Small network rooms, studios and stage stores need a place for 19-inch patch panels, switches, amplifiers and shelves that people can reach from every side while they wire. They want an open frame rack on wheels: no doors or panels. It arrives as a parcel, the user builds it with simple hand tools, loads it with the heaviest units lowest, and pushes it over a level floor to its place. It lives indoors in dry rooms. Equipment hangs by its front ears, to EIA-310 / IEC 60297. Other heights will follow in the same range.

The maker is a general sheet-metal firm with welding, machining, tube bending, roll forming, punching and laser cutting, press brakes up to 1,250 mm, presses, and wet and powder coating. It buys castings, extrusions, mouldings and standard hardware.

| Target | Value |
|---|---|
| Volume | 3,000 a year |
| Equipment height | 32 units of 44.45 mm |
| Hole columns | 465.1 ± 1.6 mm apart |
| Clear opening | 450 mm or more |
| Mounting holes | 9.5 ± 0.1 mm square; 6.35, 22.225 and 38.1 mm from each unit's edge |
| Cage nuts | M6, gripping 1.7 to 2.7 mm |
| Equipment load | 150 kg, centred up to 150 mm behind the mounting face; no lasting bend at 1.5 times |
| Stability | stands at 10° tilt any way, empty or with 150 kg spread over the height |
| Footprint, wheels turned any way | 750 × 750 mm at most |
| Height | 1,850 mm at most |
| Empty mass | 25 kg at most |
| Carton | 1,750 × 400 × 250 mm at most |
| Earthing | 10 mm² lead; 0.1 ohm at most from any metal part of the frame |
| Factory cost | €75 |

## Design

## What bends it and what tips it

The equipment weighs 1,500 N, so each side carries 750 N. It hangs from the front and its centre lies 150 mm behind the mounting face. The posts are therefore bent backward all the time, and such a load needs more reach behind the posts than in front; a shallow one doesn't.

Tipping has to be judged with the wheels in their worst position. A swivel caster touches the floor some way beside its pivot, and that offset can point inward.

The 32 units take 1,422.4 mm. The height limit leaves 428 mm for everything else, so the cross members, feet and wheels can all sit outside the equipment space as full-depth sections.

## Two posts and an even stance

| Choice | Option | Outcome |
|---|---|---|
| Frame | Four posts, four cross members, four side members | Twelve large pieces; supports deep servers, which these users don't hang |
| | **Two deep posts, two cross members, two feet** | Six large pieces, open at the sides |
| Stance | **Feet equal front and rear, near the 750 mm limit** | Stands to nearly 12° or more with equipment of any depth up to the limit, though the front arm stands in the way |
| | Short front arm, long rear arm | Clearer floor in front, on about 630 mm of depth, but tips under 10° with shallow loads |
| Corners | Welded rectangle | 600 mm wide; the carton allows 400 |
| | **Screwed laps** | Packs flat |
| Rails | Four punched strips on plain posts | Four more long pieces to align |
| | **Rails folded into the posts** | Hole columns set by two pieces |

The pivots stand 308 mm ahead of the uprights' middle and 308 mm behind it. The wheels trail by 26 mm, so the nearest floor contacts are at 282 mm. With the equipment centred 150 mm behind the face, the centre of mass lies about 104 mm behind the middle and 851 mm up: (282 − 104) / 851 gives nearly 12° backward. With the equipment centred at the face itself, it lies about 27 mm ahead of the middle, and (282 − 27) / 851 gives nearly 17° forward. Sideways the contacts are at least 241 mm from the centre, which gives nearly 16°. Shallow equipment is what rules out a short front arm: with the front pivots at 138 mm, the rack would tip below 10° if 150 kg were centred less than about 70 mm behind the face, and at about 7.5° with only 20 kg of shallow units near the top.

## One section as post and rail

The upright is a channel 90 mm deep, open toward the middle of the rack. Each wall steps in by 14 mm and ends in a rail with 96 square holes. The steps stand 504 mm apart, so a 482.6 mm panel has 10.7 mm at each end. The section is symmetrical, so one piece serves both sides. The rear rails can also carry equipment, even on their own: the arms are equal, so a full load hung there stands as firmly as one in front.

Cage nuts settle the thickness. A 2 mm sheet is 2.16 mm with 80 micrometres of coat on each face, inside their 1.7 to 2.7 mm. Holes are punched at 9.6 mm and become 9.44.

Strength is not the limit here. The load lies 119 mm behind the upright's middle, so the moment is 750 N × 0.119 m = 89 N m. At the weakest section, through the screw holes near the end, that is about 13 MPa.

## Corners that stay square

The crossmembers are lipped channels 55 mm high. They lap the upright's walls at front and rear. Each lap has two M8 screws on a diagonal, because a single screw would let the corner hinge. Holes of 9 mm allow the frame to be squared before tightening.

A 50 mm tenon at each end of the upright's web enters a notch in the crossmember's floor, and the shoulders beside it seat on that floor. The notch's root lies 0.2 mm behind the web, and two coats nearly fill that gap. This stop protects the 450 mm opening.

The bottom crossmember is 2 mm thick and the top one 1.5 mm. A wheel can touch the floor 58 mm inboard of the upright's web, so each foot tries to roll with 750 N × 58 mm = 44 N m. The bottom member resists this; the top one mainly keeps the frame square.

## Feet: deepest where the upright stands

Each foot is a 2.5 mm folded beam on two casters. Its outer wall is 77 mm high beside the upright and tapers to both tips. Lips stiffen the sloping edges. A ledge on the low inner wall carries the bottom crossmember.

With the wheels at their widest, the rear one carries 750 × 453 / 668 = 509 N of the equipment load. At the side screws that is 509 N × 303 mm = 154 N m, or about 49 MPa in plain bending through the hole. Twist and local bending come on top; I estimate 132 MPa in all, still to be tested.

Two M8 screws, 62 mm apart, join each foot to its upright. If they took the whole moment, the worse one would carry 89 / 0.062 + 375 = 1.8 kN. Tightened to 22 N m, an M8 clamps with about 15 kN and grips about 2.3 kN at a friction of 0.15. An M6 at 10 N m would grip only 1.4 kN. At 1.5 times the load the sum gives 2.7 kN, so the joint may slip: before release it needs more screws, or a sum that shows that the ledge screws take enough of the moment. Their holes are 8.5 mm, closer than the rest, to keep the upright plumb.

## Earthing through the coat

Powder coat insulates. Every frame screw therefore has a serrated washer that bites into the sheet under its head, and its nut connects the other one. An M6 stud in the rear wall of the bottom crossmember has a washer on each face of the sheet. Its first nut locks it; a second holds the tinned lug, so the lead can be changed without loosening the stud.

## Making 3,000 a year

The cost aim rules out aluminium, which would save weight that the 25 kg limit doesn't ask for. It also rules out press dies: an assumed €30,000 set over 9,000 racks adds more than €3 each. Laser cutting and folding need no special tools.

The uprights are 1,560 mm long and the brakes stop at 1,250, so they are roll formed. At 6,000 a year, with other heights to come from the same rolls, that tooling is worth having.

| Piece | Count | Material | Process and what it asks |
|---|---|---|---|
| Upright | 2 | S235, 2 mm | Coil punched, notched, roll formed, cut; ten nuts projection welded; powder coated with threads plugged. One thickness, holes clear of bends |
| Top crossmember | 1 | S235, 1.5 mm | Laser cut, four folds, powder coated. Lips stop short of the ends, with a radius at their roots |
| Bottom crossmember | 1 | S235, 2 mm | As above, with holes for the feet and earth |
| Foot | 2 | S235, 2.5 mm | Laser cut, five folds, powder coated. Same front and rear, so one piece serves both sides; ledge higher than wide for the gooseneck punch |
| Swivel caster, with and without brake | 2 + 2 | Steel, nylon wheel 50 × 22 mm | Bought, rated 70 kg; the brake locks wheel and swivel |
| Frame screw M8 × 16, serrated washer | 24 + 24 | Plated steel | Bought |
| M8 weld nut / M8 flange nut | 20 / 4 | Steel | Bought; weld nuts where the upright's corner leaves no room for a spanner |
| Caster screw M6 × 12 and flange nut | 16 + 16 | Plated steel | Bought |
| Earth screw M6 × 20, lug, 3 washers, 2 nuts | 1 set | Plated steel, tinned copper | Bought |

Deep equipment loads the rear wheels most, when they point inward and the front ones outward. Centred 150 mm behind the face, it puts 750 × 453 / 616 on one, plus about 57 N of frame: about 610 N on a level floor, within the 70 kg rating.

Without brakes the rack could roll, even on a level floor, while someone lifts a unit into it. The two front casters therefore have them. Their levers reach 75 mm from the pivot, 33 mm past the foot's tip when they point forward, where a toe can press them.

## Building it from the floor up

1. Lay the feet with their ledges facing each other. Screw two casters under each, the braked one in front, and fit the earth stud and lug.
2. Lay the bottom crossmember on both ledges, with its four screws finger-tight.
3. Lower the uprights into its notches and fit the corner screws, then the side screws through the feet.
4. Put on the top crossmember and its eight screws.
5. Equalise the diagonals, set the rail spacing with a panel, and tighten, the side screws before the ledge screws. The tools are 4 and 5 mm hex keys, 10 and 13 mm spanners and, for 22 N m on the M8 screws, a torque wrench; the buyer must be asked whether users have one.
6. Push the rack back a little, so that both brake levers swing out in front, and press them down. Take off the lug, have the earth lead crimped into it and refit it, then load from the bottom up. Release the brakes only to move the rack.

## Check against the brief

| Target | Verdict |
|---|---|
| 3,000 a year | Not shown: 54,000 folds and 60,000 nut welds a year, whose machine hours must be worked out |
| 32 units | Met: 1,450 mm clear between crossmembers |
| Hole columns | To be tested: 465.1 mm nominal, but the 9 mm holes allow 0.5 mm outward a side before forming scatter |
| Opening | To be tested: 451.3 mm coated and pushed inward, leaving 1.3 mm for scatter |
| Holes and cage nuts | Sheet met: 2.16 mm, within 1.7 to 2.7. Holes not shown: 9.44 mm is only 0.04 above the lower limit, so coat and punching tolerances must be worked out |
| 150 kg, and 1.5 times | To be tested: estimated peak 198 MPa at 1.5 times, against 235 yield; the side joints' slip is unsolved |
| 10° tilt | Met by calculation: 20° empty, and nearly 12° or more with 150 kg centred anywhere from the face to 150 mm behind it |
| Footprint | Met: about 686 wide × 743 deep with wheels and brake levers swung out, against 750, if the casters are ordered with levers of 82 mm at most |
| Height | Met: 1,660 mm, against 1,850 |
| Mass | Met: about 21 kg, against 25 |
| Carton | Met: the pieces pack within 1,560 × 320 × 160 mm before wrapping, against 1,750 × 400 × 250 |
| Earthing | Lug fits a 10 mm² lead; resistance to be tested |
| €75 | Not costed: quotes and the roll tooling's share are needed before release; served by plain steel, no press dies for the crossmembers and feet, one upright and one foot for both sides |

Weak spots, of which the first four stay open:
- With more than about 30 kg of deep units near the top and nothing below them, the rack tips under 10°. It must be loaded from the bottom, and needs a label that says so, which isn't in the model yet.
- The front arms reach 305 mm ahead of the uprights, where someone can trip over them. The buyer must be asked whether their tips should be marked.
- A backward push of about 40 N at the top of a full rack may make the side screws slip until they bear in their holes, if they take the whole moment. The stronger joint must cover this too.
- The 150 kg is a standing load. A drop from a kerb onto one wheel would bend the frame, so the instructions must forbid kerbs. The jolts of rolling it loaded over a level floor have yet to be worked out.
- Uprights of 1.9 mm would save about 0.6 kg; I keep the common 2 mm gauge.

design.py (build123d, millimetres) builds the pieces and their assembly, and ends with product, the parts list, where each made piece names the folder of its shop programs. Its other words: bodies: what moves as one, the first standing still; joins: how the copies of a body hold; joints: a tree, each at 0 in the pose drawn; rolls: how it runs on the floor; order: each copy with the way it comes from, and how far; show: about six seconds of the product at work; along: threaded on before the wire is fixed; carries: the load of its use; yearly: how many are made in a year; spec: the ratings, loads, sizes and flows of such a product.

FILE: design.py
"""Two-post 19-inch open frame rack, 32U, on four swivel casters."""
from collections import namedtuple

from build123d import *


# Rail face to EIA-310 / IEC 60297, for M6 cage nuts
UNITS = 32
UNIT = 44.45
UNIT_HOLES = (6.35, 22.225, 38.1)
SQUARE = 9.6  # 9.5 within 0.1, once coated
COLUMNS = 465.1
OPENING = 451.5  # 450 at least, with the coat, the scatter of the bends and both uprights against their stops

# Frame; every sheet is bent to an inside radius of one thickness
WIDTH = 600
HEIGHT = 1560
CORNER_SCREWS = ((14, 14), (33, 40))  # in from the frame's side, and from its top or bottom; the outer one's nut clears the bend
SCREW_HOLE = 9  # clearance for M8, so that the frame can be squared across its bends
SMALL_HOLE = 7  # clearance for M6
NUT_HOLE = 10.5  # takes the pilot of a DIN 929 M8 weld nut
CORNER_R = 3  # free corners of the lips
NOTCH_R = 1  # root of a notch, which runs at least this far past the bend that it takes away

# Uprights
POST_T = 2
POST_DEPTH = 90
POST_FACE = 48
RAIL_SETBACK = 14
RAIL_GAP = 0.3  # between a step's end and the crossmember's lip, which stops it if the corner is forced
TENON = 50  # at each end of the web; its shoulders seat on the crossmember's floor

# Crossmembers
TOP_T, BOTTOM_T = 1.5, 2  # the bottom one takes the feet's twist
CROSS_HEIGHT = 55
CROSS_LIP = 15
CROSS_CHAMFER = 10
LIP_ROOT_R = 4  # where a lip ends and its wall runs on
CROSS_PLAY = 0.4  # a side, for two coats and the scatter of the bends
CROSS_SHORT = 0.5  # at each end, so that a foot seats on the upright's web
MORTISE_PLAY = 1.5  # beside the tenon
MORTISE_GAP = 0.2  # behind the tenon, filled by two coats: the stop that keeps the opening
EARTH_X, EARTH_Z = -190, 36

# Feet
FOOT_T = 2.5
FOOT_WIDTH = 70
FOOT_FRONT, FOOT_REAR = -350, 350  # equal arms, so that one foot serves both sides
WALL_TIP, WALL_HEIGHT = 20, 77  # the outer wall, up to where its lips begin
WALL_FLAT = 104  # its level top, beside the upright
FOOT_LIP = 14
LEDGE_HEIGHT = 27  # a little higher than wide, to clear the gooseneck punch
LEDGE_WIDTH = 26  # its holes lie clear of the die
SIDE_SCREW_Y, SIDE_SCREW_Z = 31, 38  # height above the ledge; their nuts clear the upright's bends
SIDE_HOLE = 8.5  # close on M8: these two screws keep the upright plumb
LEDGE_SCREW_IN, LEDGE_SCREW_Y = 18, 22  # a driver passes the lips and the rails, and a spanner the inner wall
CASTER_IN = 42  # from a foot's tips to the kingpins

# Casters
CASTER_HEIGHT = 73
WHEEL_D, WHEEL_WIDTH = 50, 22
TRAIL = 26
RACE_D, RACE_HEIGHT = 42, 10
FORK_T, FORK_GAP, FORK_NOSE, FORK_SKIRT = 2, 25, 9, 18
AXLE_D, AXLE_HEAD = 6, 10
BRAKE_REACH, BRAKE_WIDTH, BRAKE_T = 75, 34, 4  # the front casters' levers, from the kingpin; the footprint allows 82
BRAKE_DROP = 15  # below the kingpin's head and the caster screws
KINGPIN_D = 10
PLATE_X, PLATE_Y, PLATE_T = 52, 68, 2.5
PLATE_HOLES, PLATE_BORE = (35, 52), 6.6
CASTER_PLAY = 0.2

# Earth lug to DIN 46234, size 6-10; its barrel slants down, so that the lead can bend along the channel
LUG_WIDTH, LUG_HOLE, LUG_LENGTH, LUG_T = 11, 6.5, 17, 1.1
BARREL_BORE, BARREL_LENGTH = 4.5, 8
LUG_LEAN = 30

# Fasteners, by thread
FRAME_THREAD, SMALL_THREAD = 8, 6  # the frame's; the casters' and the earth stud's
FRAME_SCREW, CASTER_SCREW, EARTH_SCREW = (FRAME_THREAD, 16), (SMALL_THREAD, 12), (SMALL_THREAD, 20)  # thread, length
BUTTON_KEY = {6: 4, 8: 5}  # ISO 7380: hex socket
WASHERS = {6: (11, 0.7), 8: (15, 0.8)}  # DIN 6798 A: across, thick; it locks, and bites through the coat to earth the sheet
FLANGE_NUTS = {6: (10, 6, 14.2), 8: (13, 8, 17.9)}  # DIN 6923, serrated: across flats, high, flange
WELD_NUT = (14, 6.5)  # DIN 929 M8: across flats, high
PILOT_D, PILOT_LENGTH = NUT_HOLE - 0.1, 1  # of the weld nut
EARTH_NUT = (10, 5.2)  # ISO 4032 M6: across flats, high

# An end of the frame: its crossmember's sheet, the height of its outer face, and the way inward
End = namedtuple("End", "t level way")
ENDS = {"bottom": End(BOTTOM_T, 0, 1), "top": End(TOP_T, HEIGHT, -1)}
POST_END = 2 * BOTTOM_T  # an upright's walls stop short of the crossmembers' bends
POST_SEAT = POST_DEPTH - 4 * POST_T - 2 * NOTCH_R  # width of the web over its shoulders
POST_WIDTH = (WIDTH - OPENING) / 2
POST_TAB = POST_FACE - 2 * POST_T - NOTCH_R  # width of a wall inside a crossmember
RAIL_START = CROSS_HEIGHT + RAIL_GAP
SQUARE_IN = (WIDTH - COLUMNS) / 2
SQUARES_Z = [(HEIGHT - UNITS * UNIT) / 2 + n * UNIT + hole for n in range(UNITS) for hole in UNIT_HOLES]
POST_WALL_HOLES = [(x, end.level + end.way * z) for x, z in CORNER_SCREWS for end in ENDS.values()]
POST_WEB_HOLES = [(y, SIDE_SCREW_Z) for y in (-SIDE_SCREW_Y, SIDE_SCREW_Y)]

CROSS_INSIDE = POST_DEPTH + 2 * CROSS_PLAY
CROSS_LENGTH = WIDTH - 2 * CROSS_SHORT
CROSS_TAB = CROSS_HEIGHT - 2 * BOTTOM_T - NOTCH_R  # height of a wall beside an upright
LIP_LENGTH = WIDTH - 2 * (POST_TAB + NOTCH_R + CROSS_SHORT)  # the lips run on past the uprights' steps
MORTISE_WIDTH, MORTISE_DEPTH = TENON + 2 * MORTISE_PLAY, POST_T + MORTISE_GAP  # deep from the frame's side
CROSS_WALL_HOLES = [(side * (WIDTH / 2 - x), z) for side in (1, -1) for x, z in CORNER_SCREWS]

FOOT_X = WIDTH / 2 + FOOT_T - FOOT_WIDTH / 2
FRAME_Z = CASTER_HEIGHT + LEDGE_HEIGHT
LEDGE_SCREW_X = FOOT_X - FOOT_WIDTH / 2 + LEDGE_SCREW_IN
FLOOR_HOLES = [(x, y) for x in (LEDGE_SCREW_X, -LEDGE_SCREW_X) for y in (-LEDGE_SCREW_Y, LEDGE_SCREW_Y)]
SLOPES = (((FOOT_FRONT, WALL_TIP), (-WALL_FLAT / 2, WALL_HEIGHT)), ((WALL_FLAT / 2, WALL_HEIGHT), (FOOT_REAR, WALL_TIP)))
CASTER_Y = (FOOT_FRONT + CASTER_IN, FOOT_REAR - CASTER_IN)
SOLE_HOLES = [(i * PLATE_HOLES[0] / 2, y + j * PLATE_HOLES[1] / 2) for y in CASTER_Y for i in (-1, 1) for j in (-1, 1)]
AXLE_DROP = CASTER_HEIGHT - WHEEL_D / 2


def folded(points, t):
    """The section of a sheet of thickness t that is folded along these mid-plane points."""
    with BuildSketch(mode=Mode.PRIVATE) as section:
        with BuildLine():
            FilletPolyline(*points, radius=1.5 * t)
        trace(line_width=t)
    return section.sketch


def make_upright():
    """A channel whose walls step in and end in the two rails; the web's outside lies on x = 0."""
    mid = POST_T / 2
    wall = POST_DEPTH / 2 - mid
    rail = wall - RAIL_SETBACK
    half = [(-POST_WIDTH, rail), (mid - POST_FACE, rail), (mid - POST_FACE, wall), (-mid, wall)]
    with BuildPart() as upright:
        with BuildSketch():
            add(folded(half + [(x, -y) for x, y in reversed(half)], POST_T))
        extrude(amount=HEIGHT)
        with BuildSketch(Plane.XZ):
            with Locations((-POST_TAB, 0), (-POST_TAB, HEIGHT)):  # room for the crossmembers
                RectangleRounded(POST_WIDTH, 2 * RAIL_START, NOTCH_R, align=(Align.MAX, Align.CENTER))
            with Locations([(-SQUARE_IN, z) for z in SQUARES_Z]):
                Rectangle(SQUARE, SQUARE)
            with Locations([(-x, z) for x, z in POST_WALL_HOLES]):
                Circle(NUT_HOLE / 2)
        extrude(amount=POST_DEPTH, both=True, mode=Mode.SUBTRACT)
        with BuildSketch(Plane.YZ):
            for end in ENDS.values():  # shoulders and tenon
                for width, back in ((POST_SEAT, POST_END), (TENON, end.t)):
                    with Locations((0, end.level)), GridLocations(width + POST_DEPTH, 0, 2, 1):
                        RectangleRounded(POST_DEPTH, 2 * back, NOTCH_R)
            with Locations(POST_WEB_HOLES):
                Circle(NUT_HOLE / 2)
        extrude(amount=-POST_TAB, mode=Mode.SUBTRACT)
    return upright.part


def crossmember(t):
    """A lipped channel, drawn open upward; its ends lap the uprights and take their tenons."""
    mid = t / 2
    wall = CROSS_INSIDE / 2 + mid
    end = CROSS_LENGTH / 2
    half = [(wall + mid - CROSS_LIP, CROSS_HEIGHT - mid), (wall, CROSS_HEIGHT - mid), (wall, mid)]
    with BuildPart() as cross:
        with BuildSketch(Plane.YZ):
            add(folded(half + [(-y, z) for y, z in reversed(half)], t))
        extrude(amount=end, both=True)
        with BuildSketch(Plane.XZ) as ends:
            Polygon((end, CROSS_TAB - CROSS_CHAMFER), (end, CROSS_HEIGHT), (LIP_LENGTH / 2, CROSS_HEIGHT),
                    (LIP_LENGTH / 2, CROSS_TAB), (end - CROSS_CHAMFER, CROSS_TAB), align=None)
            fillet(ends.vertices().sort_by_distance((0, 0, 0))[0], LIP_ROOT_R)
            mirror(about=Plane.YZ)
            with Locations(CROSS_WALL_HOLES):  # in the rear wall too
                Circle(SCREW_HOLE / 2)
        extrude(amount=CROSS_INSIDE, both=True, mode=Mode.SUBTRACT)
        fillet(cross.edges().filter_by(Axis.Z).group_by(Axis.Z)[-1], CORNER_R)
        with BuildSketch():
            with GridLocations(WIDTH, 0, 2, 1):
                RectangleRounded(2 * MORTISE_DEPTH, MORTISE_WIDTH, NOTCH_R)
        extrude(amount=t, mode=Mode.SUBTRACT)
    return cross.part


def make_top_crossmember():
    return crossmember(TOP_T)


def make_bottom_crossmember():
    """The thicker channel, with holes for the feet and the earth point."""
    with BuildPart() as cross:
        add(crossmember(BOTTOM_T))
        with BuildSketch():
            with Locations(FLOOR_HOLES):
                Circle(SCREW_HOLE / 2)
        extrude(amount=BOTTOM_T, mode=Mode.SUBTRACT)
        with BuildSketch(Plane.XZ):
            with Locations((EARTH_X, EARTH_Z)):
                Circle(SMALL_HOLE / 2)
        extrude(amount=-CROSS_INSIDE, mode=Mode.SUBTRACT)
    return cross.part


def slope_lip(length):
    """A lip that turns in from the top edge of a foot's outer wall; that edge runs along y."""
    with BuildPart(mode=Mode.PRIVATE) as lip:
        with BuildSketch(Plane.XZ):
            add(folded([(-FOOT_T / 2, -FOOT_T), (-FOOT_T / 2, 1.5 * FOOT_T), (-FOOT_LIP, 1.5 * FOOT_T)], FOOT_T))
        extrude(amount=-length)
        split(bisect_by=Plane.XY)
        fillet(lip.edges().filter_by(Axis.Z).group_by(Axis.X)[0], CORNER_R)
    return lip.part


def make_foot():
    """A sole with a tall tapered wall outside, and a low wall inside whose ledge carries the frame."""
    mid = FOOT_T / 2
    side = FOOT_WIDTH / 2
    ledge = LEDGE_HEIGHT - mid
    with BuildPart() as foot:
        with BuildSketch(Plane.XZ.offset(-FOOT_FRONT)):
            add(folded([(side - mid, WALL_HEIGHT), (side - mid, mid), (mid - side, mid), (mid - side, ledge), (LEDGE_WIDTH - side, ledge)], FOOT_T))
        extrude(amount=FOOT_FRONT - FOOT_REAR)
        fillet(foot.edges().filter_by(Axis.Z).filter_by_position(Axis.X, 2 * FOOT_T - side, 0), CORNER_R)
        with BuildSketch(Plane.YZ.offset(side)):
            Polygon(*SLOPES[0], (FOOT_FRONT, WALL_HEIGHT), align=None)
            Polygon(*SLOPES[1], (FOOT_REAR, WALL_HEIGHT), align=None)
            with Locations([(y, LEDGE_HEIGHT + SIDE_SCREW_Z) for y in (-SIDE_SCREW_Y, SIDE_SCREW_Y)]):
                Circle(SIDE_HOLE / 2)
        extrude(amount=-FOOT_T, mode=Mode.SUBTRACT)
        for start, end in SLOPES:
            edge = Vector(0, *end) - Vector(0, *start)
            with Locations(Plane((side, *start), x_dir=(1, 0, 0), z_dir=Vector(1, 0, 0).cross(edge))):
                add(slope_lip(edge.length))
        with BuildSketch():
            with Locations(SOLE_HOLES):
                Circle(SMALL_HOLE / 2)
        extrude(amount=FOOT_T, mode=Mode.SUBTRACT)
        with BuildSketch(Plane.XY.offset(LEDGE_HEIGHT)):
            with Locations([(LEDGE_SCREW_IN - side, y) for y in (-LEDGE_SCREW_Y, LEDGE_SCREW_Y)]):
                Circle(SCREW_HOLE / 2)
        extrude(amount=-FOOT_T, mode=Mode.SUBTRACT)
    return foot.part


def make_caster_plate():
    """The fixed part of a bought caster: top plate and kingpin."""
    with BuildPart() as plate:
        with BuildSketch():
            RectangleRounded(PLATE_X, PLATE_Y, 6)
            with GridLocations(*PLATE_HOLES, 2, 2):
                Circle(PLATE_BORE / 2, mode=Mode.SUBTRACT)
        extrude(amount=-PLATE_T)
        with BuildSketch(Plane.XY.offset(-PLATE_T)):
            Circle(KINGPIN_D / 2)
        extrude(amount=-RACE_HEIGHT - CASTER_PLAY)
        with BuildSketch(plate.faces().sort_by(Axis.Z)[0]):
            Circle(0.8 * KINGPIN_D)
        extrude(amount=FORK_T)
    return plate.part


def make_caster_fork():
    """The swivelling part: race housing, two cheeks and the riveted axle."""
    crown = -PLATE_T - RACE_HEIGHT
    outside = FORK_GAP / 2 + FORK_T
    with BuildPart() as fork:
        with BuildSketch(Plane.XZ):
            with Locations((0, crown)):
                Rectangle(RACE_D - 2 * FORK_T, FORK_SKIRT, align=(Align.CENTER, Align.MAX))
            with Locations((TRAIL, -AXLE_DROP)):
                Circle(FORK_NOSE)
            make_hull()
        extrude(amount=outside, both=True)
        Box(2 * CASTER_HEIGHT, FORK_GAP, 2 * CASTER_HEIGHT, mode=Mode.SUBTRACT)
        with BuildSketch(Plane.XY.offset(crown)):
            Circle(RACE_D / 2)
            Circle((KINGPIN_D + CASTER_PLAY) / 2, mode=Mode.SUBTRACT)
        extrude(amount=RACE_HEIGHT)
        fillet(fork.faces().sort_by(Axis.Z)[-1].outer_wire().edges(), 2 * FORK_T)
        with Locations((TRAIL, 0, -AXLE_DROP)):
            Cylinder(AXLE_D / 2, FORK_GAP, rotation=(90, 0, 0))
            with Locations((0, outside, 0), (0, -outside, 0)):
                Cylinder(AXLE_HEAD / 2, 2 * FORK_T, rotation=(90, 0, 0))
    return fork.part


def make_braked_fork():
    """The same fork with a brake lever over its wheel, drawn released."""
    with BuildPart() as braked:
        add(make_caster_fork())
        with BuildSketch(Plane.XY.offset(-BRAKE_DROP)):
            with Locations((BRAKE_REACH, 0)):
                RectangleRounded(BRAKE_REACH - KINGPIN_D, BRAKE_WIDTH, 10, align=(Align.MAX, Align.CENTER))
        extrude(amount=-BRAKE_T)
    return braked.part


def make_caster_wheel():
    with BuildPart() as wheel:
        with BuildSketch(Plane.XZ):
            Circle(WHEEL_D / 2)
        extrude(amount=WHEEL_WIDTH / 2, both=True)
        fillet(wheel.edges().filter_by(GeomType.CIRCLE), 4)
        Cylinder((AXLE_D + CASTER_PLAY) / 2, WHEEL_WIDTH, rotation=(90, 0, 0), mode=Mode.SUBTRACT)
    return wheel.part


def make_earth_lug():
    """A bought ring terminal for a 10 mm2 lead; its barrel points along -y."""
    barrel = BARREL_BORE + 2 * LUG_T
    with BuildPart() as lug:
        with BuildSketch():
            Circle(LUG_WIDTH / 2)
            Rectangle(barrel, LUG_LENGTH - BARREL_LENGTH, align=(Align.CENTER, Align.MAX))
            Circle(LUG_HOLE / 2, mode=Mode.SUBTRACT)
        extrude(amount=LUG_T)
        with Locations((0, BARREL_LENGTH / 2 - LUG_LENGTH, barrel / 2)):
            Cylinder(barrel / 2, BARREL_LENGTH, rotation=(90, 0, 0))
            Cylinder(BARREL_BORE / 2, BARREL_LENGTH, rotation=(90, 0, 0), mode=Mode.SUBTRACT)
    return lug.part


def make_lock_washer(d):
    # DIN 6798 A, drawn pressed flat and without its teeth
    across, thick = WASHERS[d]
    with BuildPart() as washer:
        with BuildSketch():
            Circle(across / 2)
            Circle(d / 2 + 0.2, mode=Mode.SUBTRACT)
        extrude(amount=thick)
    return washer.part


def make_screw(d, length):
    """ISO 7380."""
    head, high, crown, rim = 1.75 * d / 2, 0.55 * d, 0.4 * d, 0.08 * d
    with BuildPart() as screw:
        with BuildSketch(Plane.XZ):
            with BuildLine():
                Polyline((crown, high), (0, high), (0, -length), (d / 2, -length), (d / 2, 0), (head, 0), (head, rim))
                RadiusArc((head, rim), (crown, high), -head)
            make_face()
        revolve()
        with BuildSketch(screw.faces().sort_by(Axis.Z)[-1]):
            RegularPolygon(BUTTON_KEY[d] / 2, 6, major_radius=False)
        extrude(amount=-d / 3, mode=Mode.SUBTRACT)
    return screw.part


def make_nut(d, flats, high):
    with BuildPart(mode=Mode.PRIVATE) as nut:
        with BuildSketch():
            RegularPolygon(flats / 2, 6, major_radius=False)
            Circle(d / 2, mode=Mode.SUBTRACT)
        extrude(amount=high)
    return nut.part


def make_flange_nut(d):
    # DIN 6923, drawn without its serrations
    flats, high, flange = FLANGE_NUTS[d]
    with BuildPart() as nut:
        add(make_nut(d, flats, high))
        Cylinder(flange / 2, high / 5, align=(Align.CENTER, Align.CENTER, Align.MIN))
        Hole(d / 2)
    return nut.part


def make_weld_nut():
    """DIN 929, as welded: its three projections have sunk, and its pilot stands in the sheet."""
    with BuildPart() as nut:
        add(make_nut(FRAME_THREAD, *WELD_NUT))
        Cylinder(PILOT_D / 2, PILOT_LENGTH, align=(Align.CENTER, Align.CENTER, Align.MAX))
        Hole(FRAME_THREAD / 2)
    return nut.part


def facing(at, out):
    return Location(Plane(at, z_dir=out))


# A frame screw and its nut: where its washer bears, the way it faces, the distance from there to the nut, and its side of the rack
Fixing = namedtuple("Fixing", "kind at out grip side")
POSTS = {1: "Upright-1", -1: "Upright-2"}
FEET = {1: "Foot-1", -1: "Foot-2"}
POST_FIXINGS = [
    *[Fixing(kind, (x, y * (CROSS_INSIDE / 2 + end.t), FRAME_Z + end.level + end.way * z), (0, y, 0), end.t + CROSS_PLAY + POST_T, x / abs(x))
      for kind, end in ENDS.items() for y in (-1, 1) for x, z in CROSS_WALL_HOLES],
    *[Fixing("side", (side * (WIDTH / 2 + FOOT_T), y, FRAME_Z + z), (side, 0, 0), FOOT_T + POST_T, side)
      for side in POSTS for y, z in POST_WEB_HOLES],
]
LEDGE_FIXINGS = [Fixing("ledge", (x, y, FRAME_Z + BOTTOM_T), (0, 0, 1), BOTTOM_T + FOOT_T, x / abs(x)) for x, y in FLOOR_HOLES]
FIXINGS = POST_FIXINGS + LEDGE_FIXINGS
CASTERS = [(side * FOOT_X, y) for y in CASTER_Y for side in FEET]  # the front two have brakes
FORKS = {1: "Braked fork-1", 2: "Braked fork-2", 3: "Caster fork-1", 4: "Caster fork-2"}
CASTER_FIXINGS = [(side * FOOT_X + x, y) for side in FEET for x, y in SOLE_HOLES]

if __name__ == "__main__":
    upright, foot, plate, wheel = make_upright(), make_foot(), make_caster_plate(), make_caster_wheel()
    fork, braked_fork = make_caster_fork(), make_braked_fork()
    screw, washer, weld_nut, ledge_nut = make_screw(*FRAME_SCREW), make_lock_washer(FRAME_THREAD), make_weld_nut(), make_flange_nut(FRAME_THREAD)
    caster_screw, caster_nut = make_screw(*CASTER_SCREW), make_flange_nut(SMALL_THREAD)
    earth_washer, earth_nut = make_lock_washer(SMALL_THREAD), make_nut(SMALL_THREAD, *EARTH_NUT)
    # The earth stud is locked to the wall by a nut of its own, with a washer biting each face; the lug lies on that nut
    earth = Location((EARTH_X, CROSS_INSIDE / 2, FRAME_Z + EARTH_Z), (90, 0, -LUG_LEAN))
    bite = WASHERS[SMALL_THREAD][1]
    lug_seat = bite + EARTH_NUT[1]
    assembly = Compound(children=[
        Location((0, 0, FRAME_Z)) * make_bottom_crossmember(),  # Bottom crossmember-1
        Location((WIDTH / 2, 0, FRAME_Z)) * upright,  # Upright-1
        Location((-WIDTH / 2, 0, FRAME_Z), (0, 0, 180)) * upright,  # Upright-2
        Location((0, 0, FRAME_Z + HEIGHT), (180, 0, 0)) * make_top_crossmember(),  # Top crossmember-1
        Location((FOOT_X, 0, CASTER_HEIGHT)) * foot,  # Foot-1
        Location((-FOOT_X, 0, CASTER_HEIGHT), (0, 0, 180)) * foot,  # Foot-2
        *[Location((x, y, CASTER_HEIGHT)) * plate for x, y in CASTERS],  # Caster plate
        *[Location((x, y, CASTER_HEIGHT)) * braked_fork for x, y in CASTERS[:2]],  # Braked fork
        *[Location((x, y, CASTER_HEIGHT)) * fork for x, y in CASTERS[2:]],  # Caster fork
        *[Location((x + TRAIL, y, WHEEL_D / 2)) * wheel for x, y in CASTERS],  # Caster wheel
        *[Location((x, y, CASTER_HEIGHT - PLATE_T), (180, 0, 0)) * caster_screw for x, y in CASTER_FIXINGS],  # Caster screw
        *[Location((x, y, CASTER_HEIGHT + FOOT_T)) * caster_nut for x, y in CASTER_FIXINGS],  # Caster nut
        *[facing(f.at, f.out) * washer for f in FIXINGS],  # Lock washer
        *[facing(f.at, f.out) * Location((0, 0, WASHERS[FRAME_THREAD][1])) * screw for f in FIXINGS],  # Screw
        *[facing(f.at, f.out) * Location((0, 0, -f.grip), (180, 0, 0)) * weld_nut for f in POST_FIXINGS],  # Weld nut
        *[facing(f.at, f.out) * Location((0, 0, -f.grip), (180, 0, 0)) * ledge_nut for f in LEDGE_FIXINGS],  # Ledge nut
        earth * Location((0, 0, -BOTTOM_T - bite), (180, 0, 0)) * make_screw(*EARTH_SCREW),  # Earth screw-1
        earth * Location((0, 0, lug_seat)) * make_earth_lug(),  # Earth lug-1
        *[earth * Location((0, 0, z)) * earth_washer for z in (-BOTTOM_T - bite, 0, lug_seat + LUG_T)],  # Earth washer
        *[earth * Location((0, 0, z + bite)) * earth_nut for z in (0, lug_seat + LUG_T)],  # Earth nut
    ])


def picked(piece, **match):
    """The screws, washers or weld nuts of the fixings that match."""
    fixings = POST_FIXINGS if piece == "Weld nut" else FIXINGS
    return [f"{piece}-{n}" for n, f in enumerate(fixings, 1) if all(getattr(f, key) == value for key, value in match.items())]


def screw_steps(*ways, **match):
    """From each way in turn: the washers, then their screws."""
    return [{"put": picked(piece, out=out, **match), "from": out, "travel": 20} for out in ways for piece in ("Lock washer", "Screw")]


def upright_steps(side):
    """The nuts come in through the channel's open side, and are welded to the bare steel before it is coated."""
    return [{"put": [POSTS[side]]},
            {"put": picked("Weld nut", side=side, kind="side"), "from": (-side, 0, 0), "travel": 100},
            *[{"put": picked("Weld nut", side=side, out=(0, y, 0)), "path": [(0, -20 * y, 0), (-100 * side, 0, 0)]} for y in (-1, 1)]]


def foot_steps(side):
    """Both casters and their screws come from below, the nuts from above between ledge and lip, those farthest from the tips first."""
    gap = side * (FOOT_X + (LEDGE_WIDTH - FOOT_LIP) / 2)
    screws = sorted((abs(y), n, x) for n, (x, y) in enumerate(CASTER_FIXINGS, 1) if x * side > 0)
    return [{"put": [FEET[side]]},
            *[{"put": [f"Caster plate-{n}", FORKS[n], f"Caster wheel-{n}"], "from": (0, 0, -1), "travel": 20}
              for n, (x, y) in enumerate(CASTERS, 1) if x * side > 0],
            *[step for _, n, x in screws for step in ({"put": [f"Caster screw-{n}"], "from": (0, 0, -1), "travel": 20},
                                                      {"put": [f"Caster nut-{n}"], "path": [(0, 0, 8), (gap - x, 0, 0), (0, 0, 80)]})]]


def threaded(d, high, low=0):
    """The coarse thread of a bought nut."""
    return [{"male": False, "d": d, "pitch": {6: 1, 8: 1.25}[d], "from": [0, 0, low], "to": [0, 0, high]}]


STEEL = {"material": "mild steel S235", "finish": "black paint"}  # pickled sheet; the paint is a baked powder coat
CASTER = "swivel plate caster, nylon wheel 50 x 22, holes 52 x 35, 73 high, 70 kg, the front two with brake on wheel and swivel"
NUT = {"material": "steel", "finish": "blackened steel"}  # black zinc plate
EARTH_FINISH = "yellow zinc"  # passivated plate on steel
NUMBERS = range(1, len(CASTERS) + 1)
RATED, OVERHANG = 1500, 150  # newtons of equipment on the front rails, and how far its centre lies behind them
product = {
    "name": "Two-post 19-inch open frame rack, 32U, on casters",
    "yearly": 3000,
    "pieces": {
        "Upright": {"folder": "upright", **STEEL},
        "Top crossmember": {"folder": "top_crossmember", **STEEL},
        "Bottom crossmember": {"folder": "bottom_crossmember", **STEEL},
        "Foot": {"folder": "foot", **STEEL},
        "Caster plate": {"bought": CASTER, "material": "steel", "finish": "zinc steel", "grams": 75},
        "Caster fork": {"bought": CASTER, "material": "steel", "finish": "zinc steel", "grams": 90},
        "Braked fork": {"bought": CASTER, "material": "steel", "finish": "zinc steel", "grams": 130},
        "Caster wheel": {"bought": CASTER, "material": "PA6", "finish": "black plastic", "grams": 40},
        "Caster screw": {"bought": "ISO7380 M6x12", "finish": "zinc steel"},
        "Caster nut": {"bought": "serrated flange nut DIN 6923 M6", **NUT, "grams": 3, "threads": threaded(SMALL_THREAD, FLANGE_NUTS[SMALL_THREAD][1])},
        "Screw": {"bought": "ISO7380 M8x16", "finish": "zinc steel"},  # class 10.9, tightened to 22 N m
        "Lock washer": {"bought": "serrated lock washer DIN 6798 A8.4", "material": "spring steel", "finish": "zinc steel", "grams": 0.8},
        "Weld nut": {"bought": "hexagon weld nut DIN 929 M8, unplated", **STEEL, "grams": 5, "threads": threaded(FRAME_THREAD, WELD_NUT[1], -PILOT_LENGTH)},
        "Ledge nut": {"bought": "serrated flange nut DIN 6923 M8", **NUT, "grams": 7, "threads": threaded(FRAME_THREAD, FLANGE_NUTS[FRAME_THREAD][1])},
        "Earth screw": {"bought": "ISO7380 M6x20", "finish": EARTH_FINISH},
        "Earth lug": {"bought": "ring terminal DIN 46234 6-10, tinned copper", "material": "copper", "finish": "tin", "grams": 2},
        "Earth washer": {"bought": "serrated lock washer DIN 6798 A6.4", "material": "spring steel", "finish": EARTH_FINISH, "grams": 0.4},
        "Earth nut": {"bought": "ISO4032 M6", "finish": EARTH_FINISH},
    },
    "bodies": {"frame": ["Bottom crossmember-1"],
               **{f"fork {n}": [FORKS[n]] for n in NUMBERS},
               **{f"wheel {n}": [f"Caster wheel-{n}"] for n in NUMBERS}},
    # Projection welds
    "joins": [[f"Weld nut-{n}", POSTS[f.side], "weld"] for n, f in enumerate(POST_FIXINGS, 1)],
    "joints": [
        *[{"name": f"swivel {n}", "type": "hinge", "on": "frame", "moves": f"fork {n}", "at": [x, y, CASTER_HEIGHT - PLATE_T], "axis": [0, 0, 1]}
          for n, (x, y) in enumerate(CASTERS, 1)],
        *[{"name": f"axle {n}", "type": "hinge", "on": f"fork {n}", "moves": f"wheel {n}", "at": [x + TRAIL, y, WHEEL_D / 2], "axis": [0, 1, 0]}
          for n, (x, y) in enumerate(CASTERS, 1)],
    ],
    # It rolls whichever way it is pushed, and the casters swing round by themselves
    "rolls": {"along": [1, 0, 0], "wheels": [[f"axle {n}", f"Caster wheel-{n}"] for n in NUMBERS]},
    "order": [
        {"group": "right upright", "steps": upright_steps(1)},
        {"group": "left upright", "steps": upright_steps(-1)},
        {"group": "right foot", "steps": foot_steps(1)},
        {"group": "left foot", "steps": foot_steps(-1)},
        {"put": ["Bottom crossmember-1"]},
        *[{"put": [f"Earth {part}"], "from": [0, 1, 0], "travel": 25} for part in ("washer-1", "screw-1")],
        *[{"put": [f"Earth {part}"], "path": [[0, -40, 0], [0, 0, 50]]} for part in ("washer-2", "nut-1", "lug-1", "washer-3", "nut-2")],
        {"put": ["@right foot"], "from": [1, 0, 0], "travel": 100},
        {"put": ["@left foot"], "from": [-1, 0, 0], "travel": 100},
        *screw_steps((0, 0, 1)),  # these stay finger-tight until the side screws are in
        *[{"put": [f"Ledge nut-{n}"], "path": [(0, 0, -12), (24 * f.side, 0, 0), (0, 3 * f.at[1], 0), (0, 0, 80)]}  # along the foot's channel
          for n, f in enumerate(LEDGE_FIXINGS, 1)],
        {"put": ["@right upright"], "from": [0, 0, 1], "travel": 60},
        {"put": ["@left upright"], "from": [0, 0, 1], "travel": 60},
        *screw_steps((0, -1, 0), (0, 1, 0), kind="bottom"),
        *screw_steps((1, 0, 0), (-1, 0, 0)),
        {"put": ["Top crossmember-1"], "from": [0, 0, 1], "travel": 60},
        *screw_steps((0, -1, 0), (0, 1, 0), kind="top"),
    ],
    "show": [
        {"move": {"roll": -400}, "seconds": 2},
        {"move": {f"swivel {n}": 180 for n in NUMBERS}, "seconds": 1},
        {"move": {"roll": 0}, "seconds": 2},
        {"move": {f"swivel {n}": 360 for n in NUMBERS}, "seconds": 1},
    ],
    "carries": [{"on": list(POSTS.values()), "newtons": RATED}],
    "spec": {"size": [None, FOOT_REAR - FOOT_FRONT, FRAME_Z + HEIGHT], "grams": 21300,
             "loads": [{"on": post, "newtons": RATED / 2, "way": [0, 0, -1],
                        "at": [side * COLUMNS / 2, RAIL_SETBACK - POST_DEPTH / 2 + OVERHANG, FRAME_Z + HEIGHT / 2]} for side, post in POSTS.items()]},
}
